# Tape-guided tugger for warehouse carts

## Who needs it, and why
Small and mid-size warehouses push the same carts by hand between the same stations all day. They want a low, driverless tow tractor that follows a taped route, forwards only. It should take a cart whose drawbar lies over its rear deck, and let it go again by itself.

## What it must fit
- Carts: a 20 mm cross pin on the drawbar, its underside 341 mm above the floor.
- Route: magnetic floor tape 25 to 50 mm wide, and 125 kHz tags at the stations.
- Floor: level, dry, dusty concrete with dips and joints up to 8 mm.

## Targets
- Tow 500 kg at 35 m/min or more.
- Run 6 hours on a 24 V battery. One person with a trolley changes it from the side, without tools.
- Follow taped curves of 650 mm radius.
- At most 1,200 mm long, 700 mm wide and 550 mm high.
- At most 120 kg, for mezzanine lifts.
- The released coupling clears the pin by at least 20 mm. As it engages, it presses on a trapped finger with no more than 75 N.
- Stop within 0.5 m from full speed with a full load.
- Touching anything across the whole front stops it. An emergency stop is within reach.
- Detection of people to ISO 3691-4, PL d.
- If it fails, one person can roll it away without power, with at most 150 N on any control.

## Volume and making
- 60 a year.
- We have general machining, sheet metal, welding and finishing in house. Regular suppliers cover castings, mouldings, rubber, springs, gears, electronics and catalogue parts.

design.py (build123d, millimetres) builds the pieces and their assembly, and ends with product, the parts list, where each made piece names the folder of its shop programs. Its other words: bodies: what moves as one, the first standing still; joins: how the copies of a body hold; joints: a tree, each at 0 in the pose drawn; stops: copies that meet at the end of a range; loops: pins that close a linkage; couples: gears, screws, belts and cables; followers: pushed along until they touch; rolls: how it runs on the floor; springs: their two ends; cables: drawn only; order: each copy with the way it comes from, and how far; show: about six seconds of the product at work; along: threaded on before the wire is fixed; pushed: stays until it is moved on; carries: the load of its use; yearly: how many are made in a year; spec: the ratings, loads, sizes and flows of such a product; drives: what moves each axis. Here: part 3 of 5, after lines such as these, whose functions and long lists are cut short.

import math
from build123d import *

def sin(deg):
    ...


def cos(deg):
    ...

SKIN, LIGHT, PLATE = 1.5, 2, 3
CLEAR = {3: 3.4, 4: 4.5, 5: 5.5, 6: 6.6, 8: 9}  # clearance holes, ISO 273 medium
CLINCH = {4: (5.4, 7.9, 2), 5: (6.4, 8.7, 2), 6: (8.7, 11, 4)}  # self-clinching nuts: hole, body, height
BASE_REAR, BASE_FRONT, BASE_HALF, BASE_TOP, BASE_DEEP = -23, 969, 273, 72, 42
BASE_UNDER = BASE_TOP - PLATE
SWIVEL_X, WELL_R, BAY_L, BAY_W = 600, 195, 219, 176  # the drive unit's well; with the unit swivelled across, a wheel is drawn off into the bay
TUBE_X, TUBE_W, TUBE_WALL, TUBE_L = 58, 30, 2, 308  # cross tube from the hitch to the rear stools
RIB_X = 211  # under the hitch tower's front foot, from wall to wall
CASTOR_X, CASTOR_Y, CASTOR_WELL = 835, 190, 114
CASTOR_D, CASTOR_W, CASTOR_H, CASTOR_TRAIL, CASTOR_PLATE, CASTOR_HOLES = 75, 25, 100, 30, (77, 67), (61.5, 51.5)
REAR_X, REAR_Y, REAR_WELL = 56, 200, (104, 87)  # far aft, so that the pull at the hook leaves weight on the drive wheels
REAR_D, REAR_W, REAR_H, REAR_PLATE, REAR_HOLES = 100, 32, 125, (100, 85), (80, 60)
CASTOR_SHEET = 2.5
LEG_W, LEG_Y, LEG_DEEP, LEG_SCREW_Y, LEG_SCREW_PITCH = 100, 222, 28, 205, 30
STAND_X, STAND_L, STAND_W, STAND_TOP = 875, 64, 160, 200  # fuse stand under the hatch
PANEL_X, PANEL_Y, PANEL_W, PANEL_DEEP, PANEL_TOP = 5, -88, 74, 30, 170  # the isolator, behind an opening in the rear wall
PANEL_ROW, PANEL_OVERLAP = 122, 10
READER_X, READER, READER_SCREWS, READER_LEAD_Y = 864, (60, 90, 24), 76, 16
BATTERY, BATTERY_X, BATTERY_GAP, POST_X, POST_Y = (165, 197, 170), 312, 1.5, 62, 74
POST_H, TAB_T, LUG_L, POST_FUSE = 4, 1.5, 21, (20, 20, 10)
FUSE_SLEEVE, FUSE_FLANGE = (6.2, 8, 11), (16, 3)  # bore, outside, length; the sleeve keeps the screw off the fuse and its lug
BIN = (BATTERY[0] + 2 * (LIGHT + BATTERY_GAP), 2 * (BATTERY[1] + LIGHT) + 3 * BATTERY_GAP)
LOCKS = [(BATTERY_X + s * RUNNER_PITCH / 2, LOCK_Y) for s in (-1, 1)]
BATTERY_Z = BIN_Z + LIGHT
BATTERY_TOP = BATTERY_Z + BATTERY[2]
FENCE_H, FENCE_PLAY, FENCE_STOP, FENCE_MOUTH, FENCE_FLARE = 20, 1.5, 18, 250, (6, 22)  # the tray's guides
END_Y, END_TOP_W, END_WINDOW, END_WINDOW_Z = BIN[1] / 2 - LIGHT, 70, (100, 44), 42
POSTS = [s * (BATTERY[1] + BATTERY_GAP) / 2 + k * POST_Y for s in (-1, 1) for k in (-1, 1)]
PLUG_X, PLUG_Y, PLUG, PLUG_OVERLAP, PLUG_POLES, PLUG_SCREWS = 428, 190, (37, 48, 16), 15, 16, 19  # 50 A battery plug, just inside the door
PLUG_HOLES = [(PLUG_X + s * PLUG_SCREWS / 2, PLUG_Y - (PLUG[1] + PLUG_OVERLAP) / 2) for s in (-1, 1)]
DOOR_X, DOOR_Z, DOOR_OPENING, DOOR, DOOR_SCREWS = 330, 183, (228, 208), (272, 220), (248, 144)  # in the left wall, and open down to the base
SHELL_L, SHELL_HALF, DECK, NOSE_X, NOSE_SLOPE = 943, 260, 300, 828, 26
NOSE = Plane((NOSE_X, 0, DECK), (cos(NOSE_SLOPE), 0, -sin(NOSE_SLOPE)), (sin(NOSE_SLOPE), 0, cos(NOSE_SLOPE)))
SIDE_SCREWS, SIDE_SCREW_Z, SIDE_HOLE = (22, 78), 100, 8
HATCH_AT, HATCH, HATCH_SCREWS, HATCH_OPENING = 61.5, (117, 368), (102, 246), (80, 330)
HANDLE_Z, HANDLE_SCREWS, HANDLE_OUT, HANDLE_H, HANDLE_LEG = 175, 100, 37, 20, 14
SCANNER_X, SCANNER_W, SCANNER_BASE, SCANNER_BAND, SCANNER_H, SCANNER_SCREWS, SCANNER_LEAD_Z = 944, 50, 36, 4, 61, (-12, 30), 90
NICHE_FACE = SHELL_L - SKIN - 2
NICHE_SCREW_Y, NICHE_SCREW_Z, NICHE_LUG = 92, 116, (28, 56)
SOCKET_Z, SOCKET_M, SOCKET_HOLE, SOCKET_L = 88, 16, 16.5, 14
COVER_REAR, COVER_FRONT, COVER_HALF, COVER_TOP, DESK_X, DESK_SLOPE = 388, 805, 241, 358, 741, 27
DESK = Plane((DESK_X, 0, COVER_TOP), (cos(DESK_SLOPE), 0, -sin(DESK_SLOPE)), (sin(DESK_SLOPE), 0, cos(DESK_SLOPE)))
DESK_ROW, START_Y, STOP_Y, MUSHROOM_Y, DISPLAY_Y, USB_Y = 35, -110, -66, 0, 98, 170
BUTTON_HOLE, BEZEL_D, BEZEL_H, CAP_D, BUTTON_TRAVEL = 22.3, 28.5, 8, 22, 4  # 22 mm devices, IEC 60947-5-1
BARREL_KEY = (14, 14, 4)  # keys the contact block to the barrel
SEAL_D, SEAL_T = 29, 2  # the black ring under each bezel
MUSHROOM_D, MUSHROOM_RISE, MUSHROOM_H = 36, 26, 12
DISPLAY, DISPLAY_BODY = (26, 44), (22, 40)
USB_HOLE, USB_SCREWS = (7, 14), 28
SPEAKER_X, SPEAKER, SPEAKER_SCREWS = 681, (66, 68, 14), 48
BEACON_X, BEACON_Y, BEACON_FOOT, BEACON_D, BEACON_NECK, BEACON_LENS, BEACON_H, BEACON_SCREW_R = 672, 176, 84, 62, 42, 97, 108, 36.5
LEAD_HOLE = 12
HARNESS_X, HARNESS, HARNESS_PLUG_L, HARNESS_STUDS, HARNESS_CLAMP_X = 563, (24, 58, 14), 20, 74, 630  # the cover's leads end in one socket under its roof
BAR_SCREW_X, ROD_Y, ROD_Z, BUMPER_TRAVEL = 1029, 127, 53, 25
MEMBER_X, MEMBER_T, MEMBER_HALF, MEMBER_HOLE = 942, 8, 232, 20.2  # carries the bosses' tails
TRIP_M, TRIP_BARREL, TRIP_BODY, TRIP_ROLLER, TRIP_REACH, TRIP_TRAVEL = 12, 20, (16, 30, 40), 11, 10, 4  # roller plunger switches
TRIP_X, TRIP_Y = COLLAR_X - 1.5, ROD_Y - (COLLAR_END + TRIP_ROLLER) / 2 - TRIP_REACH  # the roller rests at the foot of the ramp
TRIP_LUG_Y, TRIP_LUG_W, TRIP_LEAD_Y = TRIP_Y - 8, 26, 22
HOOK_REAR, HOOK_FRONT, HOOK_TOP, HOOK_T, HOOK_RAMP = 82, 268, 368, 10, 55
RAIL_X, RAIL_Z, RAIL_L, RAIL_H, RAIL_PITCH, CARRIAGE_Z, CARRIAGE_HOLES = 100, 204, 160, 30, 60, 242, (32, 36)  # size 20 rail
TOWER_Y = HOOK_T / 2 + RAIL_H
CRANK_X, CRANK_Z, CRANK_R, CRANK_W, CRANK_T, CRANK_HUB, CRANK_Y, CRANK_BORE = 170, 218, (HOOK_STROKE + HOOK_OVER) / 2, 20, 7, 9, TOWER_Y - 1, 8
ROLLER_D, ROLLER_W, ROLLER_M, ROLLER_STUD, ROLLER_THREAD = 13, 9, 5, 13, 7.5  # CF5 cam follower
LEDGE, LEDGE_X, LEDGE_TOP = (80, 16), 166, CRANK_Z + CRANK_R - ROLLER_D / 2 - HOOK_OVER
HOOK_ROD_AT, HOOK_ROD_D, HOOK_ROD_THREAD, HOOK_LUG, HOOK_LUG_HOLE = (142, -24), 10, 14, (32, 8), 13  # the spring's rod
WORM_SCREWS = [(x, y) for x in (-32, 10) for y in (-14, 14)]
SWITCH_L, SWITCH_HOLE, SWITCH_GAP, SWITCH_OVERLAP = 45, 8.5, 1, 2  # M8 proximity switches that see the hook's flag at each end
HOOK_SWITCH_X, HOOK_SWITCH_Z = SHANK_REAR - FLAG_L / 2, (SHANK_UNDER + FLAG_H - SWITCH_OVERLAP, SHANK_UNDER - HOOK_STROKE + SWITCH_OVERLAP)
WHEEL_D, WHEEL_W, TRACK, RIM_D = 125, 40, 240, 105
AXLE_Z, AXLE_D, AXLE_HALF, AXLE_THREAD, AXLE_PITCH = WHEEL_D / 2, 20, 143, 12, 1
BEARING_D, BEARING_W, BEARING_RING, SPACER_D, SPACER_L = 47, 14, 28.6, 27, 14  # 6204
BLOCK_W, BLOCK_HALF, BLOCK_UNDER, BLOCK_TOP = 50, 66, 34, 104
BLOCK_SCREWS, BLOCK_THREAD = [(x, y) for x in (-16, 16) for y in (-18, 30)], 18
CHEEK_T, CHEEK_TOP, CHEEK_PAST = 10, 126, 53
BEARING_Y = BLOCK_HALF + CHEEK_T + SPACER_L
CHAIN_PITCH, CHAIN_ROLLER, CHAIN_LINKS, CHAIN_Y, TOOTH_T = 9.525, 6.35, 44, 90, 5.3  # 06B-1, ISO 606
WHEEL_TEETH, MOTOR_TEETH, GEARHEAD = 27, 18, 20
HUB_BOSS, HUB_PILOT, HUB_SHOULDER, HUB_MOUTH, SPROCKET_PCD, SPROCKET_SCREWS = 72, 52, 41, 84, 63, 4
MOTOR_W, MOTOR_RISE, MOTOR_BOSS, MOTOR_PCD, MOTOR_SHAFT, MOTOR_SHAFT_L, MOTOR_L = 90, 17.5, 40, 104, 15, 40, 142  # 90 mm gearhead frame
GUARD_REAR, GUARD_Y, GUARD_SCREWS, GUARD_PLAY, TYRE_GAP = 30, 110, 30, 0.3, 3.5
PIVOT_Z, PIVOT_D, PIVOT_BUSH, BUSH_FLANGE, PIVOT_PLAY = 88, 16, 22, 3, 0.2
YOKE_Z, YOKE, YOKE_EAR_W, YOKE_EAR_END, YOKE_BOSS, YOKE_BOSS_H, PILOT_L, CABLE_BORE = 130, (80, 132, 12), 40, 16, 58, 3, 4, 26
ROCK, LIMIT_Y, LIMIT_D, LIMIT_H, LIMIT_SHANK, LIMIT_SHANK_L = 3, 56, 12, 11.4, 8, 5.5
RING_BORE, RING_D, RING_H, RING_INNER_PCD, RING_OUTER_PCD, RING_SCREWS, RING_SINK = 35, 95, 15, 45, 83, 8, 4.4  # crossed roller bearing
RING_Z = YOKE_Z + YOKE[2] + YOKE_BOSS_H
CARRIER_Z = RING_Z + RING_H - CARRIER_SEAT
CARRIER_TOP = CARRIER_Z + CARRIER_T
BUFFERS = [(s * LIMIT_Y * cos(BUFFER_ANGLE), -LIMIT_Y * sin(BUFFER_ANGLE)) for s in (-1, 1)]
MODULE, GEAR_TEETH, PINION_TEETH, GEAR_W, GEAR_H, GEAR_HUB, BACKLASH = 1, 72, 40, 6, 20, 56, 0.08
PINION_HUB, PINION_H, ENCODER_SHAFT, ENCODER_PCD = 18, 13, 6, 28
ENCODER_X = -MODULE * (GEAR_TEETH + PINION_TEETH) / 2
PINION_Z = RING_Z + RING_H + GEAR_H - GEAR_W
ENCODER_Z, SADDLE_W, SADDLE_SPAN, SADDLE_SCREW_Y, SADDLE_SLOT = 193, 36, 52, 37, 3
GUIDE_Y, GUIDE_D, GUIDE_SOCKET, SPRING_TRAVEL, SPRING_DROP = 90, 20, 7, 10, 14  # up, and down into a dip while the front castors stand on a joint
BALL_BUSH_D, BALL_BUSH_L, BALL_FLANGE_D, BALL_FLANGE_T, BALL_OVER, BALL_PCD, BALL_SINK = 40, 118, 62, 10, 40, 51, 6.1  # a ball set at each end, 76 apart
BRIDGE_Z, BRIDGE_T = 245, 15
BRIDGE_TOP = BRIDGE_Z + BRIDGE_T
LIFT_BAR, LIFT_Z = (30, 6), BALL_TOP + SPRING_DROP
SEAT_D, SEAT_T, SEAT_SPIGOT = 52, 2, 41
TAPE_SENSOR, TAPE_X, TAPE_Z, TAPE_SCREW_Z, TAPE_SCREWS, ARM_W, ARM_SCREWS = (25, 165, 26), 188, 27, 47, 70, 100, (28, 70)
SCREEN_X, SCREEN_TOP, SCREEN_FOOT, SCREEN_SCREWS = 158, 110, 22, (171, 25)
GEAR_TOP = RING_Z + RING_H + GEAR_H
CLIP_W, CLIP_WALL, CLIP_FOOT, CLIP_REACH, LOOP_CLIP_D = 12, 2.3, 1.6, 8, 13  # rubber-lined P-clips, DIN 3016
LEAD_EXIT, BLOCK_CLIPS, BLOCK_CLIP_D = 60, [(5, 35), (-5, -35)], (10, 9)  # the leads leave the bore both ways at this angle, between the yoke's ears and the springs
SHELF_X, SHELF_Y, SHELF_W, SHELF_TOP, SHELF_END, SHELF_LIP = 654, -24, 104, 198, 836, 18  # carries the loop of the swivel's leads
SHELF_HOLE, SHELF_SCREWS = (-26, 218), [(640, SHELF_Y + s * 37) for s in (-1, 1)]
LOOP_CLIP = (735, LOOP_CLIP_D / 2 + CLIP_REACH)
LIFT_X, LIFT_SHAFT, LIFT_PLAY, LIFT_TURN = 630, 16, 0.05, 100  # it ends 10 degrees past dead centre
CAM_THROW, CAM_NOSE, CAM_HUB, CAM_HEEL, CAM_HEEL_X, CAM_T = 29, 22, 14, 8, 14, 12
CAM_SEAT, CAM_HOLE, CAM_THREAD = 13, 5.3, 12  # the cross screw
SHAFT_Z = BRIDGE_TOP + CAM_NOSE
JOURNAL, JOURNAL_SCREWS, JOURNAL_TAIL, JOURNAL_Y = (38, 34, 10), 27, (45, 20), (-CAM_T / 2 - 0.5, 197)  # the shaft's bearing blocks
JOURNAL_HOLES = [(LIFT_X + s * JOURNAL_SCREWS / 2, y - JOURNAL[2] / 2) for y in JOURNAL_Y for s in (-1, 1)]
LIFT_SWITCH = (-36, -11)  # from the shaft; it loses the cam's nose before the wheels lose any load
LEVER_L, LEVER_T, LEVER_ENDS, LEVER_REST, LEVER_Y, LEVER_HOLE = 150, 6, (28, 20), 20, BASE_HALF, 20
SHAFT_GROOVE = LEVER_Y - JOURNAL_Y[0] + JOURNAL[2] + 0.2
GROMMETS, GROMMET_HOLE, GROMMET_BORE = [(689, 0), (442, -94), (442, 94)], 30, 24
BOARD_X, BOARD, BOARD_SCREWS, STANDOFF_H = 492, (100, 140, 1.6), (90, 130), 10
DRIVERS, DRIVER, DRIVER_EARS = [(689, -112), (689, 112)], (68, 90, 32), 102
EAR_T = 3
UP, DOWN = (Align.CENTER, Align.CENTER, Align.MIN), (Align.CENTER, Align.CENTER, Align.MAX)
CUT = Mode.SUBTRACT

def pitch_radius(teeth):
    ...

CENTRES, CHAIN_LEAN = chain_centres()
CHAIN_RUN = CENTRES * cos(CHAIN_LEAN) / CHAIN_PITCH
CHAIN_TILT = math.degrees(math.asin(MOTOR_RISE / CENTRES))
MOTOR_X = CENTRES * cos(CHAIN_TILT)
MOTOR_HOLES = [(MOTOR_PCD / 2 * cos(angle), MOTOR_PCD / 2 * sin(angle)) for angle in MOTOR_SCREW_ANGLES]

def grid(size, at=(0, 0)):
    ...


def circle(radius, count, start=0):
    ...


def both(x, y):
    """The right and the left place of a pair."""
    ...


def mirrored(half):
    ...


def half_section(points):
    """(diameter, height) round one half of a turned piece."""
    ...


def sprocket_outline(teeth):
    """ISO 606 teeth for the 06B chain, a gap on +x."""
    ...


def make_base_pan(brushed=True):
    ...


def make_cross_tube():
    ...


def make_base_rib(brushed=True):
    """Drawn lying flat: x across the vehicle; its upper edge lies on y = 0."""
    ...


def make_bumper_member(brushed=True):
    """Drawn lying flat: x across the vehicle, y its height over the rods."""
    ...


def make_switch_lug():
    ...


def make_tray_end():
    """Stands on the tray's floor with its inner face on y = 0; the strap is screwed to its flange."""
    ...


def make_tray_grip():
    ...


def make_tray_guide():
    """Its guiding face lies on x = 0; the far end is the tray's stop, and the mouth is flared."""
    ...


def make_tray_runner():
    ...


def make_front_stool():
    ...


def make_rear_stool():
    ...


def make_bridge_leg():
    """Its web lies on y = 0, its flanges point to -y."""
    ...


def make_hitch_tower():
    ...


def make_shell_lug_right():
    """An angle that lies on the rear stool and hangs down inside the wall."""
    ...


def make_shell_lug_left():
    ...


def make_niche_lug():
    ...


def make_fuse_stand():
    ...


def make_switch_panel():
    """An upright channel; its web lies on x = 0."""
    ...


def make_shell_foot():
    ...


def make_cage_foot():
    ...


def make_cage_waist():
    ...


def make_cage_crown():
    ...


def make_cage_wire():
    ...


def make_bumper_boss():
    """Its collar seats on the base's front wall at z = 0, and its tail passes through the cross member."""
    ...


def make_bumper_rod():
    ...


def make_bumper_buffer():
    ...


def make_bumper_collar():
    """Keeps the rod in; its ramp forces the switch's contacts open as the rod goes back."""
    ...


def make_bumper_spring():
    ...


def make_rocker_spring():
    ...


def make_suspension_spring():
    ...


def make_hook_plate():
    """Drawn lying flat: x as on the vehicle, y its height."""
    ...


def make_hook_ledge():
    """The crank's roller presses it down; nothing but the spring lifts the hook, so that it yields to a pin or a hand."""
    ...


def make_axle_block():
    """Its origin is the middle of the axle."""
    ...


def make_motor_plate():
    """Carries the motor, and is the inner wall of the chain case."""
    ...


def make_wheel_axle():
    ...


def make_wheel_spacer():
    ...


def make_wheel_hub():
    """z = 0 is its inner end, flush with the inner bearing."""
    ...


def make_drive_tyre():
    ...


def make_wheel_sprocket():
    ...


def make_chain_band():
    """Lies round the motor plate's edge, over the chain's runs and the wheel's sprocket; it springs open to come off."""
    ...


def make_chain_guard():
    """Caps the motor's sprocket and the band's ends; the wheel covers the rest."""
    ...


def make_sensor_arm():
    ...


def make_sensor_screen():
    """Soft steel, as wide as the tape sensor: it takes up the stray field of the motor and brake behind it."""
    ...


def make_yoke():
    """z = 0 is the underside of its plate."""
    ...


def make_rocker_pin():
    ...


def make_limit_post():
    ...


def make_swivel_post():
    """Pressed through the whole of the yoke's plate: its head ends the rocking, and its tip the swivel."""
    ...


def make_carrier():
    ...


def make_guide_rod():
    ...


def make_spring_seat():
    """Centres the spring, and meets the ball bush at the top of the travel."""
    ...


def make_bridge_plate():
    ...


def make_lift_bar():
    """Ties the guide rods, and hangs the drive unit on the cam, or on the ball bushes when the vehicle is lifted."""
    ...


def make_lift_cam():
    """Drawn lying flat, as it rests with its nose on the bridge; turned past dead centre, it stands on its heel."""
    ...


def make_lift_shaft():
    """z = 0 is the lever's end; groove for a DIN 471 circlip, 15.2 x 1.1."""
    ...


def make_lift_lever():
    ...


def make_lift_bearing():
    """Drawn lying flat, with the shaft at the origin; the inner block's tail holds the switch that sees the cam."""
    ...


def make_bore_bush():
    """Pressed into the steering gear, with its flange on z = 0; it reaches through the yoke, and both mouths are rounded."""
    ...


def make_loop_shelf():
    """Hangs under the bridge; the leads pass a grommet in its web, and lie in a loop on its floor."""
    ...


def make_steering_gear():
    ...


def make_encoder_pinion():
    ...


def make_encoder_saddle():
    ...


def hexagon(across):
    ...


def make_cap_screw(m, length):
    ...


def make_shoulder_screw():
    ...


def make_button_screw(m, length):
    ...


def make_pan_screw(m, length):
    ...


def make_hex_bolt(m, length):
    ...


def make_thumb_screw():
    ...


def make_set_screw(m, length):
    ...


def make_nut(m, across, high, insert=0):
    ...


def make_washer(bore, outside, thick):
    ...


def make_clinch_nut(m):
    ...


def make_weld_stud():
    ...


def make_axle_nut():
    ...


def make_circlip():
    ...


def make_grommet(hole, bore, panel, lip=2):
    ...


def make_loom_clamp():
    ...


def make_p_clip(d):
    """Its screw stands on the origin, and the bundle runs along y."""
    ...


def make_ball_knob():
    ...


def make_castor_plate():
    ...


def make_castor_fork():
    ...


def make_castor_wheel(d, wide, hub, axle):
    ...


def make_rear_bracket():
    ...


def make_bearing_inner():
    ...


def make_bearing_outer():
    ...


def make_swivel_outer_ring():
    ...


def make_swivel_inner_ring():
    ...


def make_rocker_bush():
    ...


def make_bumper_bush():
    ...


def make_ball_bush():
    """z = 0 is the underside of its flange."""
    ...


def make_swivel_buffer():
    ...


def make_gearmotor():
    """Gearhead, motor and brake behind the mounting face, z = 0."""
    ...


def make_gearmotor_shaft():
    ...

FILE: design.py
def make_motor_sprocket():
    with BuildPart() as sprocket:
        extrude(sprocket_outline(MOTOR_TEETH), amount=TOOTH_T, dir=(0, 0, 1))
        Cylinder(21.5, 20, align=UP)
        Hole(MOTOR_SHAFT / 2)
        Box(9.8, 5, 20, align=(Align.MIN, Align.CENTER, Align.MIN), mode=CUT)
        with Locations(Location((0, 0, 13), (0, 90, 0))):
            Cylinder(2.5, 21.5, align=UP, mode=CUT)
    return sprocket.part


def make_chain():
    """Closed round the wheel's sprocket at the origin and the motor's on +x."""
    big, small, wrap = pitch_radius(WHEEL_TEETH), pitch_radius(MOTOR_TEETH), MOTOR_TEETH * (0.5 - CHAIN_LEAN / 180)
    at = lambda r, angle: Vector(r * cos(angle), r * sin(angle))
    pins, far = [], Vector(CENTRES, 0)
    for k in range(CHAIN_LINKS):
        if k < CHAIN_RUN:
            pins.append(at(big, 90 - CHAIN_LEAN) + at(k * CHAIN_PITCH, -CHAIN_LEAN))
        elif k < CHAIN_RUN + wrap:
            pins.append(far + at(small, 90 - CHAIN_LEAN - (k - CHAIN_RUN) * 360 / MOTOR_TEETH))
        elif k < 2 * CHAIN_RUN + wrap:
            pins.append(far + at(small, CHAIN_LEAN - 90) - at((k - CHAIN_RUN - wrap) * CHAIN_PITCH, CHAIN_LEAN))
        else:
            pins.append(at(big, CHAIN_LEAN - 90 - (k - 2 * CHAIN_RUN - wrap) * 360 / WHEEL_TEETH))
    links = [Location((p + q) / 2, (0, 0, math.degrees(math.atan2(q.Y - p.Y, q.X - p.X)))) for p, q in zip(pins, pins[1:] + pins[:1])]
    with BuildPart() as chain:
        for start, plates, thick in [(0, (2.86, -4.26), 1.4), (1, (4.32, -5.37), 1.05)]:  # inner links, outer links
            with BuildSketch(*[Plane.XY.offset(z) for z in plates]):
                with Locations(*links[start::2]):
                    SlotCenterToCenter(CHAIN_PITCH, 8.26)
            extrude(amount=thick)
        with Locations(*pins):
            Cylinder(CHAIN_ROLLER / 2, 5.72)
            Cylinder(1.64, 13.5)
    return chain.part


def make_encoder():
    with BuildPart() as case:
        Cylinder(18, 22, align=UP)
        fillet(case.edges().sort_by(Axis.Z)[-1], 2)
        Cylinder(6, LIGHT, align=DOWN)
        Cylinder(ENCODER_SHAFT / 2 + 0.05, 16, mode=CUT)
        with Locations(*circle(ENCODER_PCD / 2, 3, 90)):
            Hole(1.5, 6)
    return case.part


def make_encoder_shaft():
    length = ENCODER_Z - PINION_Z
    with BuildPart() as shaft:
        with Locations((0, 0, 8)):
            Cylinder(ENCODER_SHAFT / 2, length + 8, align=DOWN)
        with Locations((-ENCODER_SHAFT / 2, 0, -length)):
            Box(1, ENCODER_SHAFT, PINION_H, align=UP, mode=CUT)
    return shaft.part


# ---------------------------------------------------------------- bought parts of the hitch
def rail_section(play):
    foot, waist = 10 + play, 7.3 + play
    with BuildSketch(Plane.YZ) as section:
        Polygon(*[(y, z) for z, y in mirrored([(-play, foot), (8, foot), (10, waist), (12, waist), (14, foot), (17.5 + play, foot)])][::-1], align=None)
    return section.sketch


def make_hook_rail():
    with BuildPart() as rail:
        extrude(rail_section(0), amount=RAIL_L / 2, both=True)
        with GridLocations(RAIL_PITCH, 0, 3, 1):
            Hole(3, 10)
    return rail.part


def make_hook_carriage():
    with BuildPart() as carriage:
        with Locations((0, 0, 4.6)):
            Box(50.5, 44, RAIL_H - 4.6, align=UP)
            Box(77.5, 42.6, 24, align=UP)  # end caps
        extrude(rail_section(0.05), amount=RAIL_L / 2, both=True, mode=CUT)
        with Locations(*[(x, y, RAIL_H) for y, x in grid(CARRIAGE_HOLES)]):
            Hole(2.5, 6)
    return carriage.part


def make_hook_motor():
    with BuildPart() as motor:
        with BuildSketch():
            with Locations((-11, 0)):
                RectangleRounded(58, 40, 3)
        extrude(amount=-33)
        with Locations(Location((-40, 0, -16.5), (0, -90, 0))):
            Cylinder(15.75, 52, align=UP)
            with GridLocations(0, 21, 1, 2):  # tags
                Box(2.8, 0.5, 60, align=UP)
        Cylinder(6.5, 1, align=UP)
        Hole(CRANK_BORE / 2 + 0.05)
        with Locations(*WORM_SCREWS):
            Hole(2, 6)
    return motor.part


def make_hook_motor_shaft():
    with BuildPart() as shaft:
        with Locations((0, 0, 15)):
            Cylinder(CRANK_BORE / 2, 48, align=DOWN)
            with Locations((0, CRANK_BORE / 2)):
                Box(CRANK_BORE, 2, 12, align=DOWN, mode=CUT)
    return shaft.part


def make_roller_stud():
    with BuildPart() as stud:
        revolve(half_section([(0, -ROLLER_STUD), (ROLLER_M, -ROLLER_STUD), (ROLLER_M, 0), (10, 0), (10, 0.5), (7, 0.5), (7, ROLLER_W + 0.5), (10, ROLLER_W + 0.5), (10, ROLLER_W + 1.5), (0, ROLLER_W + 1.5)]), Axis.Z)
        extrude(Pos(0, 0, ROLLER_W + 1.5) * hexagon(3), amount=-3, mode=CUT)
    return stud.part


def make_roller():
    return make_washer(7.06, ROLLER_D, ROLLER_W - 0.2)


# ---------------------------------------------------------------- bought electrics and fittings
def make_battery():
    with BuildPart() as battery:
        Box(*BATTERY, align=UP)
        fillet(battery.edges(), 4)
        with BuildSketch(Plane.XY.offset(BATTERY[2] - 24)):  # the lid's seam
            Rectangle(*BATTERY[:2])
            RectangleRounded(BATTERY[0] - 2, BATTERY[1] - 2, 3, mode=CUT)
        extrude(amount=1, mode=CUT)
        with Locations(*[(x, y, BATTERY[2] + POST_H) for x, y in both(POST_X, POST_Y)]):  # terminals
            Cylinder(9, POST_H, align=DOWN)
            Hole(3, 10)
    return battery.part


def make_link_fuse():
    with BuildPart() as fuse:
        Box(*POST_FUSE, align=UP)
        fillet(fuse.edges().filter_by(Axis.Z), 2)
        Hole(FUSE_SLEEVE[1] / 2 + 0.2)
    return fuse.part


def make_fuse_sleeve():
    """Its flange lies on the lug at z = 0, so that the current has no way but through the fuse."""
    with BuildPart() as sleeve:
        Cylinder(FUSE_FLANGE[0] / 2, FUSE_FLANGE[1], align=UP)
        Cylinder(FUSE_SLEEVE[1] / 2, FUSE_SLEEVE[2], align=DOWN)
        Hole(FUSE_SLEEVE[0] / 2)
    return sleeve.part


def make_cable_lug(m):
    with BuildPart() as lug:
        with BuildSketch():
            Circle(m)
            Rectangle(12, 6, align=(Align.MIN, Align.CENTER))
            Circle(m / 2 + 0.2, mode=CUT)
        extrude(amount=TAB_T)
        with Locations(Location((LUG_L, 0, 3.2), (0, 90, 0))):  # crimp barrel
            Cylinder(3, 11, align=DOWN)
    return lug.part


def make_terminal_cap(m, stack=0):
    """Pushed onto the head of a terminal screw; it covers the lug too, and the `stack` between them."""
    with BuildPart() as cap:
        Cylinder(10, 9 + stack, align=UP)
        Box(LUG_L, 16, 9 + stack, align=(Align.MIN, Align.CENTER, Align.MIN))
        fillet(cap.edges().group_by(Axis.Z)[-1], 1)
        Cylinder(m + 0.5, TAB_T + stack, align=UP, mode=CUT)
        extrude(hexagon(10), amount=TAB_T + stack + 4, mode=CUT)
        Box(LUG_L, 13, TAB_T, align=(Align.MIN, Align.CENTER, Align.MIN), mode=CUT)
        with Locations((9, 0, 0)):
            Box(LUG_L, 13, 6.5, align=(Align.MIN, Align.CENTER, Align.MIN), mode=CUT)
    return cap.part


def make_battery_socket():
    """Its mouth lies on y = 0."""
    with BuildPart() as socket:
        Box(*PLUG, align=(Align.CENTER, Align.MIN, Align.MIN))
        with Locations((0, 0, PLUG[2] / 2)):
            Box(PLUG[0] - 4, PLUG_OVERLAP, PLUG[2] - 4, align=(Align.CENTER, Align.MIN, Align.CENTER), mode=CUT)
        with Locations(*[(PLUG_X - x, PLUG_Y - y) for x, y in PLUG_HOLES]):
            Hole(CLEAR[3] / 2)
    return socket.part


def make_battery_plug():
    with BuildPart() as plug:
        Box(PLUG[0], PLUG[1] - PLUG_OVERLAP, PLUG[2], align=(Align.CENTER, Align.MAX, Align.MIN))
        with Locations((0, 0, PLUG[2] / 2)):
            Box(PLUG[0] - 4, PLUG_OVERLAP, PLUG[2] - 4, align=(Align.CENTER, Align.MIN, Align.CENTER))
    return plug.part


def make_cover_socket():
    """z = 0 lies against the roof; the plug goes in from -x."""
    with BuildPart() as socket:
        Box(*HARNESS, align=UP)
        with BuildSketch():
            SlotCenterToCenter(HARNESS_STUDS, 14, rotation=90)
            with Locations(*both(0, HARNESS_STUDS / 2)):
                Circle(3.5, mode=CUT)
        extrude(amount=EAR_T)
        with Locations((0, 0, HARNESS[2] / 2)):
            Box(HARNESS[0] / 2, HARNESS[1] - 4, HARNESS[2] - 4, align=(Align.MAX, Align.CENTER, Align.CENTER), mode=CUT)
    return socket.part


def make_cover_plug():
    with BuildPart() as plug:
        with Locations((0, 0, HARNESS[2] / 2)):
            Box(HARNESS[0] / 2 + HARNESS_PLUG_L, HARNESS[1] - 4, HARNESS[2] - 4, align=(Align.MAX, Align.CENTER, Align.CENTER))
    return plug.part


def make_lead_clamp():
    with BuildPart() as clamp:
        Box(16, HARNESS[1] + 4, HARNESS[2] - 2, align=UP)
        with Locations((0, 0, HARNESS[2] / 2)):
            Box(16, HARNESS[1] - 2, 6, mode=CUT)
    return clamp.part


def make_eared_unit(size, ears, terminals):
    """A box with two screw ears, and a terminal strip along each end of its top."""
    length, width, high = size
    with BuildPart() as unit:
        with BuildSketch():
            RectangleRounded(length, width, 2)
        extrude(amount=high)
        with BuildSketch():
            RectangleRounded(length / 2, ears + 10, 3)
            with Locations(*both(0, ears / 2)):
                Circle(CLEAR[4] / 2, mode=CUT)
        extrude(amount=EAR_T)
        with Locations((0, 0, high)):
            with GridLocations(0, width, 1, 2):
                Box(length, 22, 12, mode=CUT)
            with Locations((0, 0, -6)):
                with GridLocations(length / (terminals + 1), width - 11, terminals, 2):
                    Cylinder(2.8, 2.5, align=UP)
    return unit.part


def make_tape_sensor():
    with BuildPart() as sensor:
        Box(*TAPE_SENSOR, align=(Align.MIN, Align.CENTER, Align.MIN))
        fillet(sensor.edges().filter_by(Axis.Y), 2)
        with Locations(*[Plane.YZ * Pos(s * TAPE_SCREWS / 2, TAPE_SCREW_Z - TAPE_Z) for s in (-1, 1)]):
            Hole(CLEAR[4] / 2)
    return sensor.part


def make_tag_reader():
    with BuildPart() as reader:
        with BuildSketch():
            RectangleRounded(*READER[:2], 5)
            with Locations(*both(0, READER_SCREWS / 2)):
                Circle(CLEAR[4] / 2, mode=CUT)
        extrude(amount=-READER[2])
        with Locations((0, READER_LEAD_Y)):  # the boot of its lead
            Cylinder(LEAD_HOLE / 2 - 1, 8, align=UP)
    return reader.part


def make_proximity_switch():
    with BuildPart() as switch:  # its face lies on z = 0
        revolve(half_section([(0, 0), (8, 0), (8, SWITCH_L - 5), (6.5, SWITCH_L - 5), (5, SWITCH_L), (0, SWITCH_L)]), Axis.Z)
    return switch.part


def make_bumper_switch():
    """Its threaded barrel ends on z = 0."""
    with BuildPart() as switch:
        with Locations((0, 0, -TRIP_BARREL)):
            Box(*TRIP_BODY, align=DOWN)
            fillet(switch.edges().filter_by(Axis.Z), 2)
            Cylinder(TRIP_M / 2, TRIP_BARREL, align=UP)
        Hole(4.03, 14)
    return switch.part


def make_switch_plunger():
    with BuildPart() as plunger:  # its roller is drawn as one with it
        with Locations((0, 0, TRIP_REACH)):
            Cylinder(4, TRIP_REACH + 9, align=DOWN)
            Cylinder(TRIP_ROLLER / 2, 4, rotation=(90, 0, 0))
    return plunger.part


def make_scanner():
    with BuildPart() as scanner:
        with BuildSketch():
            RectangleRounded(SCANNER_W, SCANNER_W, 20)
        extrude(amount=SCANNER_BASE)
        with Locations((0, 0, SCANNER_BASE)):
            Cylinder(SCANNER_W / 2 - 1, SCANNER_BAND, align=UP)
        with Locations((0, 0, SCANNER_BASE + SCANNER_BAND)):
            Cone(SCANNER_W / 2 - 1, SCANNER_W / 2 - 4, SCANNER_H - SCANNER_BASE - SCANNER_BAND, align=UP)
        fillet(scanner.edges().sort_by(Axis.Z)[-1], 2)
        with Locations(*both(SCANNER_SCREWS[0], SCANNER_SCREWS[1] / 2)):
            Hole(2, 11)
    return scanner.part


def make_scanner_band():
    with BuildPart() as band:
        Cylinder(SCANNER_W / 2 + 2.5, SCANNER_BAND, align=UP)
        fillet(band.edges().filter_by(GeomType.CIRCLE), 1.2)
        Hole(SCANNER_W / 2 - 1)
    return band.part

def make_charging_socket():
    with BuildPart() as socket:  # M12 L-coded, IEC 61076-2-111; its contacts lie sunk in the insert
        revolve(half_section([(0, -SOCKET_L), (SOCKET_M, -SOCKET_L), (SOCKET_M, 0), (19, 0), (19, 4), (15, 5), (15, 10), (11, 10), (11, 2), (8.2, 2), (8.2, 9), (0, 9)]), Axis.Z)
        with Locations((0, 0, 9)):
            with PolarLocations(2.5, 4, 45):
                Hole(0.8, 6)
    return socket.part


def make_handle():
    half = HANDLE_SCREWS / 2 + HANDLE_LEG / 2
    with BuildPart() as handle:
        with BuildSketch(Plane.XZ):
            RectangleRounded(2 * half, 2 * HANDLE_OUT, 16)
            RectangleRounded(2 * (half - HANDLE_LEG), 2 * (HANDLE_OUT - 9), 8, mode=CUT)
        extrude(amount=HANDLE_H / 2, both=True)
        fillet(handle.edges().group_by(Axis.Y)[0] + handle.edges().group_by(Axis.Y)[-1], 2.5)
        split(bisect_by=Plane.XY)
        with GridLocations(HANDLE_SCREWS, 0, 2, 1):
            Hole(3, 14)
    return handle.part


def make_bezel():
    with BuildPart() as bezel:
        revolve(half_section([(0, -14), (22, -14), (22, 0), (BEZEL_D, 0), (BEZEL_D, BEZEL_H - 2), (BEZEL_D - 3, BEZEL_H), (CAP_D + 0.2, BEZEL_H), (CAP_D + 0.2, 1), (0, 1)]), Axis.Z)
        with Locations((0, 0, -14)):
            Box(*BARREL_KEY, align=DOWN)
    return bezel.part


def make_button_cap():
    with BuildPart() as cap:
        with Locations((0, 0, 1 + BUTTON_TRAVEL)):
            Cylinder(CAP_D / 2, BEZEL_H - BUTTON_TRAVEL, align=UP)
        fillet(cap.edges().sort_by(Axis.Z)[-1], 0.8)
    return cap.part


def make_mushroom():
    with BuildPart() as head:
        with Locations((0, 0, MUSHROOM_RISE)):
            Cylinder(MUSHROOM_D / 2, MUSHROOM_H, align=DOWN)
        fillet(head.edges().sort_by(Axis.Z)[-1], MUSHROOM_H / 2)
        fillet(head.edges().sort_by(Axis.Z)[0], 1.5)
        with Locations((0, 0, 1 + BUTTON_TRAVEL)):
            Cylinder(CAP_D / 2, MUSHROOM_RISE - MUSHROOM_H, align=UP)
    return head.part


def make_ring_nut():
    with BuildPart() as nut:
        with BuildSketch():
            Circle(14)
            with PolarLocations(14, 12):
                Circle(1, mode=CUT)
            Circle(11, mode=CUT)
        extrude(amount=5)
    return nut.part


def make_contacts(blocks):
    with BuildPart() as contacts:
        with Locations((0, 0, -14)):
            Box(36, 30, 8, align=DOWN)
            with GridLocations(0, 10, 1, blocks):
                Box(36, 9.6, 33, align=DOWN)
            Box(*BARREL_KEY, align=DOWN, mode=CUT)
        with Locations((0, 0, -47)):
            with GridLocations(26, 10, 2, blocks):
                Hole(3, 2)  # terminal screws
    return contacts.part


def make_isolator():
    with BuildPart() as body:
        with Locations((0, 0, -LIGHT)):
            Box(44, 44, 30, align=DOWN)
            with GridLocations(0, 24, 1, 2):  # studs
                Cylinder(4, 44, align=DOWN)
        Cylinder(11, 16)
        with Locations((0, 0, 8)):
            Hole(5.05, 12)
            Box(3.4, 16.4, 12, align=DOWN, mode=CUT)  # the key's pin goes in here, and is caught once it is turned on
        with Locations((0, 0, -4)):
            Cylinder(8.3, 3.2, align=UP, mode=CUT)
    return body.part


def make_isolator_key():
    with BuildPart() as key:
        with Locations((0, 0, -4)):
            Cylinder(5, 16, align=UP)
        with Locations(Location((0, 0, -2.4), (0, 90, 0))):
            Cylinder(1.5, 16)
        with BuildSketch(Plane.XY.offset(12)):
            SlotOverall(40, 10)
        extrude(amount=16)
    return key.part


def make_display():
    with BuildPart() as display:
        Box(*DISPLAY, 2.5, align=UP)
        Box(*DISPLAY_BODY, 18, align=DOWN)
        with Locations((0, 0, 2.5)):
            Box(DISPLAY[0] - 9, DISPLAY[1] - 12, 1, align=DOWN, mode=CUT)
        with BuildSketch(Plane.YZ):  # a sprung clip at each end
            edge = DISPLAY_BODY[1] / 2
            Polygon((edge, -SKIN), (edge, -SKIN - 4), (edge + 0.7, -SKIN), align=None)
            mirror(about=Plane.YZ)
        extrude(amount=4, both=True)
        with Locations(*both(0, DISPLAY_BODY[1] / 2 - 2)):
            Box(DISPLAY_BODY[0], 2, 16, align=DOWN, mode=CUT)
    return display.part


def make_display_window():
    with BuildPart() as window:
        with Locations((0, 0, 2.5)):
            Box(DISPLAY[0] - 9, DISPLAY[1] - 12, 1, align=DOWN)
    return window.part


def make_usb_socket():
    with BuildPart() as socket:
        with BuildSketch():
            SlotCenterToCenter(USB_SCREWS, 10, rotation=90)
        extrude(amount=-9)
        Box(10, 18, 24, align=DOWN)
        Box(5.1, 12.5, 9, align=DOWN, mode=CUT)  # USB type A
        with Locations((0.8, 0, 0)):
            Box(1.8, 11, 9, align=DOWN)
        with Locations(*both(0, USB_SCREWS / 2)):
            Hole(1.5)
    return socket.part


def make_speaker():
    with BuildPart() as speaker:
        Box(*SPEAKER, align=UP)
        fillet(speaker.edges().filter_by(Axis.Z), 2)
        chamfer(speaker.edges().group_by(Axis.Z)[-1], 1)
        with BuildSketch(Plane.XY.offset(SPEAKER[2])):  # slanting slats
            with Locations(Rot(0, 0, 45)):
                with GridLocations(7, 0, 9, 1):
                    Rectangle(3, 100)
            Rectangle(SPEAKER[0] - 12, SPEAKER[1] - 12, mode=Mode.INTERSECT)
        extrude(amount=-2.5, mode=CUT)
        with Locations(*both(0, SPEAKER_SCREWS / 2)):
            Hole(2, 10)
        Hole(9, 6)  # its lead leaves here
    return speaker.part


def make_beacon_base():
    with BuildPart() as base:
        revolve(half_section([(0, 5), (40, 5), (40, 0), (BEACON_FOOT, 0), (BEACON_FOOT, 4.5), (BEACON_D + 2, 4.5), (BEACON_D, 14), (BEACON_D - 8, 17), (BEACON_D - 8, BEACON_NECK), (0, BEACON_NECK)]), Axis.Z)
        with PolarLocations(BEACON_SCREW_R, 3):
            Hole(CLEAR[4] / 2)
    return base.part


def make_beacon_lens():
    with BuildPart() as lens:
        with Locations((0, 0, BEACON_NECK)):
            Cylinder(BEACON_D / 2, BEACON_LENS - BEACON_NECK, align=UP)
            Hole(BEACON_D / 2 - 2.5)
            Cylinder(BEACON_D / 2 - 2, 3, align=UP)
            Hole(20)
            with PolarLocations(BEACON_D / 2, 24):  # grip ribs on its collar
                Box(1.6, 3, 8, align=UP, mode=CUT)
        with Locations((0, 0, BEACON_NECK + 10)):
            Torus(BEACON_D / 2, 0.8, mode=CUT)
    return lens.part


def make_beacon_lamp():
    with BuildPart() as lamp:
        with Locations((0, 0, BEACON_NECK)):
            Cylinder(14, 45, align=UP)
    return lamp.part


def make_beacon_cap():
    with BuildPart() as cap:
        with Locations((0, 0, BEACON_LENS)):
            Cylinder(BEACON_D / 2, BEACON_H - BEACON_LENS, align=UP)
        fillet(cap.edges().sort_by(Axis.Z)[-1], 2)
    return cap.part


# ---------------------------------------------------------------- places
X, Y, Z = (1, 0, 0), (0, 1, 0), (0, 0, 1)
AFT, RIGHT, BELOW = (-1, 0, 0), (0, -1, 0), (0, 0, -1)
FLIP = Rot(180, 0, 0)


def facing(at, way, across=None):
    """The place at a point whose z points that way."""
    return Plane(origin=at, x_dir=across, z_dir=way).location


def level(points, z, turn=Location()):
    return [Pos(x, y, z) * turn for x, y in points]


def within(frames, places):
    return [frame * place for frame in frames for place in places]


CAGES = [Pos(BEACON_X, -BEACON_Y, COVER_TOP), Pos(BEACON_X, BEACON_Y, COVER_TOP) * Rot(0, 0, 90)]
UNIT = Pos(SWIVEL_X, 0, 0)
SIDES = [UNIT * Rot(0, 0, turn) * Pos(0, 0, AXLE_Z) * Plane.XZ.location for turn in (0, 180)]  # the right motor lies ahead of the axle, the left one behind it
WHEELS = within(SIDES, [Rot(0, 0, CHAIN_TILT + 90 - CHAIN_LEAN)])
MOTORS = within(SIDES, [Pos(MOTOR_X, MOTOR_RISE, BLOCK_HALF)])
MOTOR_SCREWS = within(MOTORS, level(MOTOR_HOLES, CHEEK_T))
MOTOR_SHAFTS = within(MOTORS, [Rot(0, 0, CHAIN_TILT + 90 - CHAIN_LEAN + CHAIN_RUN % 1 * 360 / MOTOR_TEETH)])
MOTOR_SPROCKETS = within(MOTOR_SHAFTS, [Pos(0, 0, CHAIN_Y - TOOTH_T / 2 - BLOCK_HALF)])
WHEEL_BEARINGS = within(SIDES, [Pos(0, 0, BEARING_Y + k * (BEARING_W + SPACER_L)) for k in (0, 1)])
GUIDES = within([UNIT], level(both(0, GUIDE_Y), 0))
PINION = UNIT * Pos(ENCODER_X, 0, 0) * Rot(0, 0, 180 / PINION_TEETH)
CASTORS = level(both(CASTOR_X, CASTOR_Y), CASTOR_H)
REAR_CASTORS = level(both(REAR_X, REAR_Y), REAR_H)
CASTOR_BOLTS = within(CASTORS, level(grid(CASTOR_HOLES), 0)) + within(REAR_CASTORS, level(grid(REAR_HOLES), 0))
LUG_BOLTS = [at for at in CASTOR_BOLTS[8:] if abs(at.position.Y) > REAR_Y]
LEG_SCREWS = [(SWIVEL_X + k * LEG_SCREW_PITCH, s * LEG_SCREW_Y) for s in (-1, 1) for k in (-1, 0, 1)]
RODS = [facing((0, y, ROD_Z), X, Y) for y in (-ROD_Y, ROD_Y)]
TRIPS = [facing((TRIP_X, s * TRIP_Y, ROD_Z), (0, s, 0), (-s, 0, 0)) for s in (-1, 1)]
TRIP_LUGS = within(TRIPS, [Pos(0, 0, TRIP_LUG_Y - TRIP_Y)])
SWITCHES = [facing((HOOK_SWITCH_X, HOOK_T / 2 + SWITCH_GAP, z), Y, Z) for z in HOOK_SWITCH_Z]
SWITCH_NUTS = [facing((HOOK_SWITCH_X, y, z), way, Z) for y, way in ((TOWER_Y + PLATE, Y), (TOWER_Y, RIGHT)) for z in HOOK_SWITCH_Z]
HOOK_MOTOR = facing((CRANK_X, TOWER_Y + PLATE, CRANK_Z), RIGHT, Z)
CRANK = facing((CRANK_X, CRANK_Y, CRANK_Z), RIGHT, Z)
ROLLER = CRANK * Pos(CRANK_R, 0, CRANK_HUB + CRANK_T)
HOOK_SCREWS = [facing((x, -HOOK_T / 2, z), RIGHT) for x, z in grid(CARRIAGE_HOLES, (RAIL_X, CARRIAGE_Z))]
WALL_SCREWS = [facing((x, s * SHELL_HALF, SIDE_SCREW_Z), (0, s, 0)) for s in (-1, 1) for x in SIDE_SCREWS]
DOOR_AT = facing((DOOR_X, SHELL_HALF, DOOR_Z), Y, AFT)
NICHE_ENDS = [facing((NICHE_FACE, y, 0), X, Y) for y in (-NICHE_SCREW_Y, NICHE_SCREW_Y)]
HATCH_AT_NOSE = NOSE.location * Pos(HATCH_AT, 0)
START, STOP, MUSHROOM = [DESK.location * Pos(DESK_ROW, y, SEAL_T) for y in (START_Y, STOP_Y, MUSHROOM_Y)]
GAUGE, USB = [DESK.location * Pos(DESK_ROW, y) for y in (DISPLAY_Y, USB_Y)]
UNDER_ROOF = Pos(HARNESS_X, 0, COVER_TOP - SKIN) * FLIP
TERMINALS = level([(BATTERY_X + POST_X, y) for y in POSTS], BATTERY_TOP + POST_H)
LUGS = [at * Pos(0, 0, POST_FUSE[2] * (k == 2)) * Rot(0, 0, turn) for k, (at, turn) in enumerate(zip(TERMINALS, (90, 180, 180, 90)))]  # the link fuse lies under the third
PLAIN_LUGS, FUSED_LUG = LUGS[:2] + LUGS[3:], LUGS[2]
TRAY_ENDS = [Pos(BATTERY_X, 0, BATTERY_Z) * Rot(0, 0, turn) * Pos(0, END_Y) for turn in (180, 0)]
BATTERY_PLUG_AT = Pos(PLUG_X, PLUG_Y, BASE_TOP) * Rot(0, 0, 180)
ISOLATOR = facing((PANEL_X, PANEL_Y, PANEL_ROW), AFT, Z)
HOOK_ROD = Pos(*HOOK_ROD_AT, BASE_TOP)
JOURNALS = [facing((LIFT_X, y, SHAFT_Z), RIGHT, X) for y in JOURNAL_Y]
LIFT_SENSOR = JOURNALS[0] * Pos(*LIFT_SWITCH, 0.5)
SHAFT = facing((LIFT_X, LEVER_Y, SHAFT_Z), RIGHT, X)
LEVER = SHAFT * Rot(0, 0, -90 - LEVER_REST)
CLIPS = [UNIT * Pos(x, y, BLOCK_TOP) * Rot(0, 0, LEAD_EXIT + turn) for (x, y), turn in zip(BLOCK_CLIPS, (90, 270))] + [Pos(*LOOP_CLIP, SHELF_TOP) * Rot(0, 0, 90)]

if __name__ == "__main__":
    cap = {size: make_cap_screw(*size) for size in [(3, 25), (4, 10), (4, 12), (4, 20), (4, 25), (4, 30), (5, 10), (5, 12), (5, 16), (5, 30), (5, 45), (6, 10), (6, 12), (6, 14), (6, 16), (6, 20), (6, 25), (8, 16), (8, 20), (8, 25)]}
    pan_m3, pan_m3_long, pan_m4, pan_m4_long, button_m4, shoulder_screw = make_pan_screw(3, 6), make_pan_screw(3, 10), make_pan_screw(4, 8), make_pan_screw(4, 10), make_button_screw(4, 8), make_shoulder_screw()
    motor_screw, terminal_screw, washer_m6, lug, band = make_button_screw(6, 20), make_hex_bolt(6, 10), make_washer(6.4, 12, 1.6), make_cable_lug(6), make_chain_band()
    clinch = {m: make_clinch_nut(m) for m in CLINCH}
    front_stool, rear_stool, leg, switch_lug, niche_lug, shell_foot = make_front_stool(), make_rear_stool(), make_bridge_leg(), make_switch_lug(), make_niche_lug(), make_shell_foot()
    castor_plate, castor_fork, castor_wheel = make_castor_plate(), make_castor_fork(), make_castor_wheel(CASTOR_D, CASTOR_W, 32, 8)
    rear_bracket, rear_wheel, castor_nut = make_rear_bracket(), make_castor_wheel(REAR_D, REAR_W, 40, 10), make_nut(8, 13, 6.8, 2.4)
    motor_plate, gearmotor, motor_shaft, motor_sprocket, chain, guard = make_motor_plate(), make_gearmotor(), make_gearmotor_shaft(), make_motor_sprocket(), make_chain(), make_chain_guard()
    hub, tyre, wheel_sprocket, spacer, inner, outer, axle_nut = make_wheel_hub(), make_drive_tyre(), make_wheel_sprocket(), make_wheel_spacer(), make_bearing_inner(), make_bearing_outer(), make_axle_nut()
    rocker_bush, limit_post, rocker_spring, buffer, key_screw = make_rocker_bush(), make_limit_post(), make_rocker_spring(), make_swivel_buffer(), make_set_screw(5, 8)
    guide_rod, spring_seat, suspension_spring, ball_bush = make_guide_rod(), make_spring_seat(), make_suspension_spring(), make_ball_bush()
    boss, bumper_bush, bumper_rod, collar, bumper_spring, rod_buffer = make_bumper_boss(), make_bumper_bush(), make_bumper_rod(), make_bumper_collar(), make_bumper_spring(), make_bumper_buffer()
    bumper_switch, plunger, trip_nut, base_grommet = make_bumper_switch(), make_switch_plunger(), make_nut(TRIP_M, 17, 4), make_grommet(LEAD_HOLE, 8, PLATE, 1)
    washer_m8, foot_washer, thumb_screw, terminal_cap, seal = make_washer(8.4, 16, 1.6), make_washer(6.4, 17, 3), make_thumb_screw(), make_terminal_cap(6), make_washer(22, SEAL_D, SEAL_T)
    switch, switch_nut, battery, driver = make_proximity_switch(), make_nut(8, 13, 4), make_battery(), make_eared_unit(DRIVER, DRIVER_EARS, 6)
    standoff, tray_grommet, skin_grommet = make_washer(3, 4.2, STANDOFF_H), make_grommet(GROMMET_HOLE, GROMMET_BORE, LIGHT), make_grommet(LEAD_HOLE, 8, SKIN)
    stud, washer_m5, stud_nut, cage_nut = make_weld_stud(), make_washer(5.3, 10, 1), make_nut(5, 8, 4.7, 1.5), make_nut(3, 5.5, 2.4, 1.6)
    cage_foot, cage_waist, cage_crown, cage_wire = make_cage_foot(), make_cage_waist(), make_cage_crown(), make_cage_wire()
    beacon_base, beacon_lens, beacon_lamp, beacon_cap = make_beacon_base(), make_beacon_lens(), make_beacon_lamp(), make_beacon_cap()
    bezel, button_cap, ring_nut, two_blocks, loom_clamp = make_bezel(), make_button_cap(), make_ring_nut(), make_contacts(2), make_loom_clamp()
    tray_guide, tray_runner, tray_end, tray_grip, lift_bearing, circlip = make_tray_guide(), make_tray_runner(), make_tray_end(), make_tray_grip(), make_lift_bearing(), make_circlip()
    behind = Pos(0, 0, -SKIN) * FLIP  # the back of a panel
    assembly = Compound(children=[
        Location() * make_base_pan(),  # Base pan-1
        Pos(TUBE_X, 0, BASE_UNDER - TUBE_W / 2) * make_cross_tube(),  # Cross tube-1
        *[Pos(BASE_FRONT, 0) * at * boss for at in RODS],  # Bumper boss
        facing((MEMBER_X, 0, ROD_Z), X, Y) * make_bumper_member(),  # Bumper member-1
        *[at * switch_lug for at in TRIP_LUGS],  # Switch lug
        facing((RIB_X, 0, BASE_UNDER), X, Y) * make_base_rib(),  # Base rib-1
        *[Pos(BATTERY_X, 0, BASE_TOP + FENCE_H / 2) * Rot(0, turn, 0) * Pos(-BIN[0] / 2 - FENCE_PLAY, 0) * tray_guide for turn in (0, 180)],  # Tray guide
        *[Pos(x, 0, BASE_TOP) * tray_runner for x, _ in LOCKS],  # Tray runner
        *[at * front_stool for at in level(both(CASTOR_X, CASTOR_Y), BASE_TOP)],  # Front stool
        *[at * rear_stool for at in level(both(REAR_X, REAR_Y), BASE_TOP, Rot(0, 0, 90))],  # Rear stool
        *[UNIT * Rot(0, 0, turn) * Pos(0, LEG_Y, BASE_TOP) * leg for turn in (180, 0)],  # Bridge leg
        *[at * clinch[6] for at in level(LEG_SCREWS, BRIDGE_Z - PLATE, FLIP)],  # Leg nut
        Location() * make_hitch_tower(),  # Hitch tower-1
        Pos(STAND_X, 0, BASE_TOP) * make_fuse_stand(),  # Fuse stand-1
        Pos(PANEL_X, PANEL_Y, BASE_TOP) * make_switch_panel(),  # Switch panel-1
        *[at * Pos(0, BASE_TOP, -SKIN - PLATE) * niche_lug for at in NICHE_ENDS],  # Niche lug
        *[at * Pos(0, NICHE_SCREW_Z, -SKIN - PLATE) * FLIP * clinch[4] for at in NICHE_ENDS],  # Niche nut

        *[at * castor_plate for at in CASTORS],  # Castor plate
        *[at * castor_fork for at in CASTORS],  # Castor fork
        *[at * Pos(-CASTOR_TRAIL, 0, CASTOR_D / 2 - CASTOR_H) * Rot(90, 0, 0) * castor_wheel for at in CASTORS],  # Castor wheel
        *[at * rear_bracket for at in REAR_CASTORS],  # Rear castor bracket
        *[at * Pos(0, 0, REAR_D / 2 - REAR_H) * Rot(90, 0, 0) * rear_wheel for at in REAR_CASTORS],  # Rear wheel
        *[at * Pos(0, 0, PLATE) * cap[8, 16] for at in CASTOR_BOLTS if at not in LUG_BOLTS],  # Castor screw
        Location() * make_shell_lug_right(),  # Shell lug right-1
        Location() * make_shell_lug_left(),  # Shell lug left-1
        *[at * Pos(0, 0, -SKIN - PLATE) * FLIP * clinch[6] for at in WALL_SCREWS],  # Lug nut
        *[at * Pos(0, 0, 2 * PLATE) * washer_m8 for at in LUG_BOLTS],  # Lug washer
        *[at * Pos(0, 0, 2 * PLATE + 1.6) * cap[8, 25] for at in LUG_BOLTS],  # Lug screw
        *[at * Pos(0, 0, -CASTOR_SHEET) * FLIP * castor_nut for at in CASTOR_BOLTS],  # Castor nut

        UNIT * Pos(0, 0, AXLE_Z) * make_axle_block(),  # Axle block-1
        *[facing((SWIVEL_X + s * BLOCK_W / 2, 0, PIVOT_Z), (s, 0, 0)) * rocker_bush for s in (1, -1)],  # Rocker bush
        *[UNIT * at * limit_post for at in level(both(0, LIMIT_Y), BLOCK_TOP) + level([(0, -LIMIT_Y)], YOKE_Z, FLIP)],  # Limit post
        UNIT * Pos(0, LIMIT_Y, YOKE_Z) * make_swivel_post(),  # Swivel post-1
        *[UNIT * at * rocker_spring for at in level(both(0, LIMIT_Y), BLOCK_TOP)],  # Rocker spring
        *[at * Pos(0, 0, BLOCK_HALF) * motor_plate for at in SIDES],  # Motor plate
        *[at * cap[6, 20] for at in within(SIDES, level(BLOCK_SCREWS, BLOCK_HALF + CHEEK_T / 2))],  # Plate screw, thread lock
        SIDES[0] * make_wheel_axle(),  # Wheel axle-1
        *[at * gearmotor for at in MOTORS],  # Drive gearmotor
        *[at * motor_shaft for at in MOTOR_SHAFTS],  # Drive gearmotor shaft
        *[at * washer_m6 for at in MOTOR_SCREWS],  # Motor washer
        *[at * Pos(0, 0, 1.6) * motor_screw for at in MOTOR_SCREWS],  # Motor screw, thread lock
        *[at * motor_sprocket for at in MOTOR_SPROCKETS],  # Motor sprocket
        *[at * facing((MOTOR_SHAFT / 2 + 10, 0, 13), X) * key_screw for at in MOTOR_SPROCKETS],  # Sprocket set screw, thread lock
        *[at * Pos(0, 0, -SPACER_L) * spacer for at in WHEEL_BEARINGS],  # Wheel spacer
        *[at * inner for at in WHEEL_BEARINGS],  # Wheel bearing inner ring
        *[at * outer for at in WHEEL_BEARINGS],  # Wheel bearing outer ring
        *[at * Pos(0, 0, BEARING_Y) * hub for at in WHEELS],  # Wheel hub
        *[at * Pos(0, 0, (TRACK - WHEEL_W) / 2) * tyre for at in WHEELS],  # Drive tyre
        *[at * Pos(0, 0, CHAIN_Y - TOOTH_T / 2) * wheel_sprocket for at in WHEELS],  # Wheel sprocket
        *[at * cap[5, 12] for at in within(WHEELS, level(circle(SPROCKET_PCD / 2, SPROCKET_SCREWS), CHAIN_Y - TOOTH_T / 2, FLIP))],  # Sprocket screw, thread lock
        *[at * Pos(0, 0, BEARING_W) * axle_nut for at in WHEEL_BEARINGS[1::2]],  # Axle lock nut
        *[at * Pos(0, 0, CHAIN_Y) * Rot(0, 0, CHAIN_TILT) * chain for at in SIDES],  # Chain
        *[at * band for at in SIDES],  # Chain band
        *[at * Pos(MOTOR_X, 0) * guard for at in SIDES],  # Chain guard
        *[at * facing((MOTOR_X + s * GUARD_SCREWS / 2, CHEEK_TOP - AXLE_Z + 2 * SKIN, BLOCK_HALF + CHEEK_T / 2), Y) * cap[4, 10] for at in SIDES for s in (-1, 1)],  # Guard screw, thread lock
        UNIT * make_sensor_arm(),  # Sensor arm-1
        *[UNIT * at * cap[5, 12] for at in level(grid(ARM_SCREWS), BLOCK_UNDER - PLATE, FLIP)],  # Arm screw, thread lock
        UNIT * Pos(TAPE_X, 0, TAPE_Z) * make_tape_sensor(),  # Tape sensor-1
        *[UNIT * at * clinch[4] for at in [facing((TAPE_X - PLATE, y, TAPE_SCREW_Z), AFT) for _, y in both(0, TAPE_SCREWS / 2)] + level(both(*SCREEN_SCREWS), BLOCK_UNDER - PLATE, FLIP)],  # Arm nut
        UNIT * make_sensor_screen(),  # Sensor screen-1
        *[UNIT * at * pan_m4 for at in level(both(*SCREEN_SCREWS), BLOCK_UNDER + SKIN)],  # Screen screw, thread lock
        *[UNIT * facing((TAPE_X + TAPE_SENSOR[0], y, TAPE_SCREW_Z), X) * cap[4, 30] for _, y in both(0, TAPE_SCREWS / 2)],  # Tape sensor screw

        UNIT * Pos(0, 0, YOKE_Z) * make_yoke(),  # Yoke-1
        facing((SWIVEL_X + YOKE[0] / 2, 0, PIVOT_Z), X) * make_rocker_pin(),  # Rocker pin-1
        facing((SWIVEL_X - YOKE[0] / 2 - 0.15, 0, PIVOT_Z), AFT, Z) * circlip,  # Rocker circlip-1
        UNIT * Pos(0, 0, RING_Z) * make_swivel_inner_ring(),  # Swivel bearing inner ring-1
        UNIT * Pos(0, 0, RING_Z) * make_swivel_outer_ring(),  # Swivel bearing outer ring-1
        *[UNIT * at * cap[4, 20] for at in level(circle(RING_INNER_PCD / 2, RING_SCREWS), YOKE_Z, FLIP)],  # Yoke screw
        *[UNIT * at * cap[4, 20] for at in level(circle(RING_OUTER_PCD / 2, RING_SCREWS), RING_Z + RING_SINK, FLIP)],  # Ring screw
        UNIT * Pos(0, 0, RING_Z + RING_H) * make_steering_gear(),  # Steering gear-1
        *[UNIT * at * cap[4, 25] for at in level(circle(RING_INNER_PCD / 2, 4), RING_Z + RING_H + GEAR_H)],  # Gear screw
        UNIT * Pos(0, 0, CARRIER_Z) * make_carrier(),  # Carrier-1
        *[UNIT * at * buffer for at in level(BUFFERS, CARRIER_Z, FLIP)],  # Swivel buffer
        UNIT * Pos(ENCODER_X, 0, CARRIER_TOP) * make_encoder_saddle(),  # Encoder saddle-1
        *[UNIT * at * cap[4, 10] for at in level(both(ENCODER_X, SADDLE_SCREW_Y), CARRIER_TOP + LIGHT)],  # Saddle screw, thread lock
        UNIT * Pos(ENCODER_X, 0, ENCODER_Z) * make_encoder(),  # Steering encoder-1
        *[UNIT * Pos(ENCODER_X, 0) * at * pan_m3 for at in level(circle(ENCODER_PCD / 2, 3, 90), ENCODER_Z - LIGHT, FLIP)],  # Encoder screw, thread lock
        PINION * Pos(0, 0, ENCODER_Z) * make_encoder_shaft(),  # Steering encoder shaft-1
        PINION * Pos(0, 0, PINION_Z) * make_encoder_pinion(),  # Encoder pinion-1
        PINION * facing((-ENCODER_SHAFT / 2 - 5.5, 0, PINION_Z + (GEAR_W + PINION_H) / 2), AFT) * make_set_screw(3, 6),  # Pinion set screw-1
        *[at * Pos(0, 0, CARRIER_TOP - GUIDE_SOCKET) * guide_rod for at in GUIDES],  # Guide rod
        *[at * cap[8, 20] for at in within(GUIDES, [Pos(0, 0, CARRIER_Z) * FLIP]) + within(GUIDES, [Pos(0, 0, LIFT_Z + LIFT_BAR[1])])],  # Guide rod screw, thread lock
        *[at * Pos(0, 0, CARRIER_TOP) * spring_seat for at in GUIDES],  # Spring seat
        *[at * Pos(0, 0, CARRIER_TOP + SEAT_T) * suspension_spring for at in GUIDES],  # Suspension spring
        UNIT * Pos(0, 0, BRIDGE_Z) * make_bridge_plate(),  # Bridge plate-1
        *[at * Pos(0, 0, BRIDGE_TOP) * ball_bush for at in GUIDES],  # Ball bush
        *[at * cap[6, 16] for at in within(GUIDES, level(circle(BALL_PCD / 2, 4, 45), BRIDGE_TOP + BALL_FLANGE_T - BALL_SINK))],  # Ball bush screw, thread lock
        *[at * cap[6, 25] for at in level(LEG_SCREWS, BRIDGE_TOP)],  # Bridge screw
        UNIT * Pos(0, 0, LIFT_Z) * make_lift_bar(),  # Lift bar-1

        UNIT * Pos(0, 0, GEAR_TOP) * make_bore_bush(),  # Bore bush-1
        Location() * make_loop_shelf(),  # Loop shelf-1
        *[at * cap[5, 12] for at in level(SHELF_SCREWS, BRIDGE_Z - LIGHT, FLIP)],  # Shelf screw, thread lock
        facing((SHELF_X - LIGHT, *SHELF_HOLE), X) * tray_grommet,  # Shelf grommet-1
        CLIPS[2] * Pos(0, 0, -LIGHT) * FLIP * clinch[5],  # Shelf nut-1
        CLIPS[0] * make_p_clip(BLOCK_CLIP_D[0]),  # Front lead clip-1
        CLIPS[1] * make_p_clip(BLOCK_CLIP_D[1]),  # Rear lead clip-1
        CLIPS[2] * make_p_clip(LOOP_CLIP_D),  # Loop clip-1
        *[at * Pos(0, 0, CLIP_FOOT) * cap[5, 10] for at in CLIPS],  # Clip screw, thread lock

        *[at * lift_bearing for at in JOURNALS],  # Lift bearing
        *[at * cap[5, 45] for at in level(JOURNAL_HOLES, BRIDGE_TOP + JOURNAL[1])],  # Lift bearing screw, thread lock
        LIFT_SENSOR * switch,  # Lift switch-1
        JOURNALS[0] * Pos(*LIFT_SWITCH, JOURNAL[2]) * switch_nut,  # Lift switch nut-1
        SHAFT * make_lift_shaft(),  # Lift shaft-1
        SHAFT * Pos(0, 0, LEVER_Y - CAM_T / 2) * make_lift_cam(),  # Lift cam-1
        facing((LIFT_X + CAM_SEAT, 0, SHAFT_Z), X) * cap[5, 30],  # Cam screw, thread lock-1
        SHAFT * Pos(0, 0, SHAFT_GROOVE + 0.05) * circlip,  # Lift circlip-1
        LEVER * make_lift_lever(),  # Lift lever-1
        LEVER * Pos(LEVER_L, 0) * FLIP * make_ball_knob(),  # Lever knob-1
        LEVER * Pos(LEVER_L, 0, LEVER_T) * make_button_screw(6, 16),  # Knob screw, thread lock-1

        facing((RAIL_X, TOWER_Y, RAIL_Z), RIGHT, Z) * make_hook_rail(),  # Hook rail-1
        facing((RAIL_X, TOWER_Y, CARRIAGE_Z), RIGHT, Z) * make_hook_carriage(),  # Hook carriage-1
        *[facing((RAIL_X, TOWER_Y + PLATE, RAIL_Z + k * RAIL_PITCH), Y) * cap[6, 12] for k in (-1, 0, 1)],  # Rail screw, thread lock
        facing((0, HOOK_T / 2, 0), RIGHT, X) * make_hook_plate(),  # Hook plate-1
        facing((LEDGE_X, HOOK_T / 2, LEDGE_TOP), Y, AFT) * make_hook_ledge(),  # Hook ledge-1
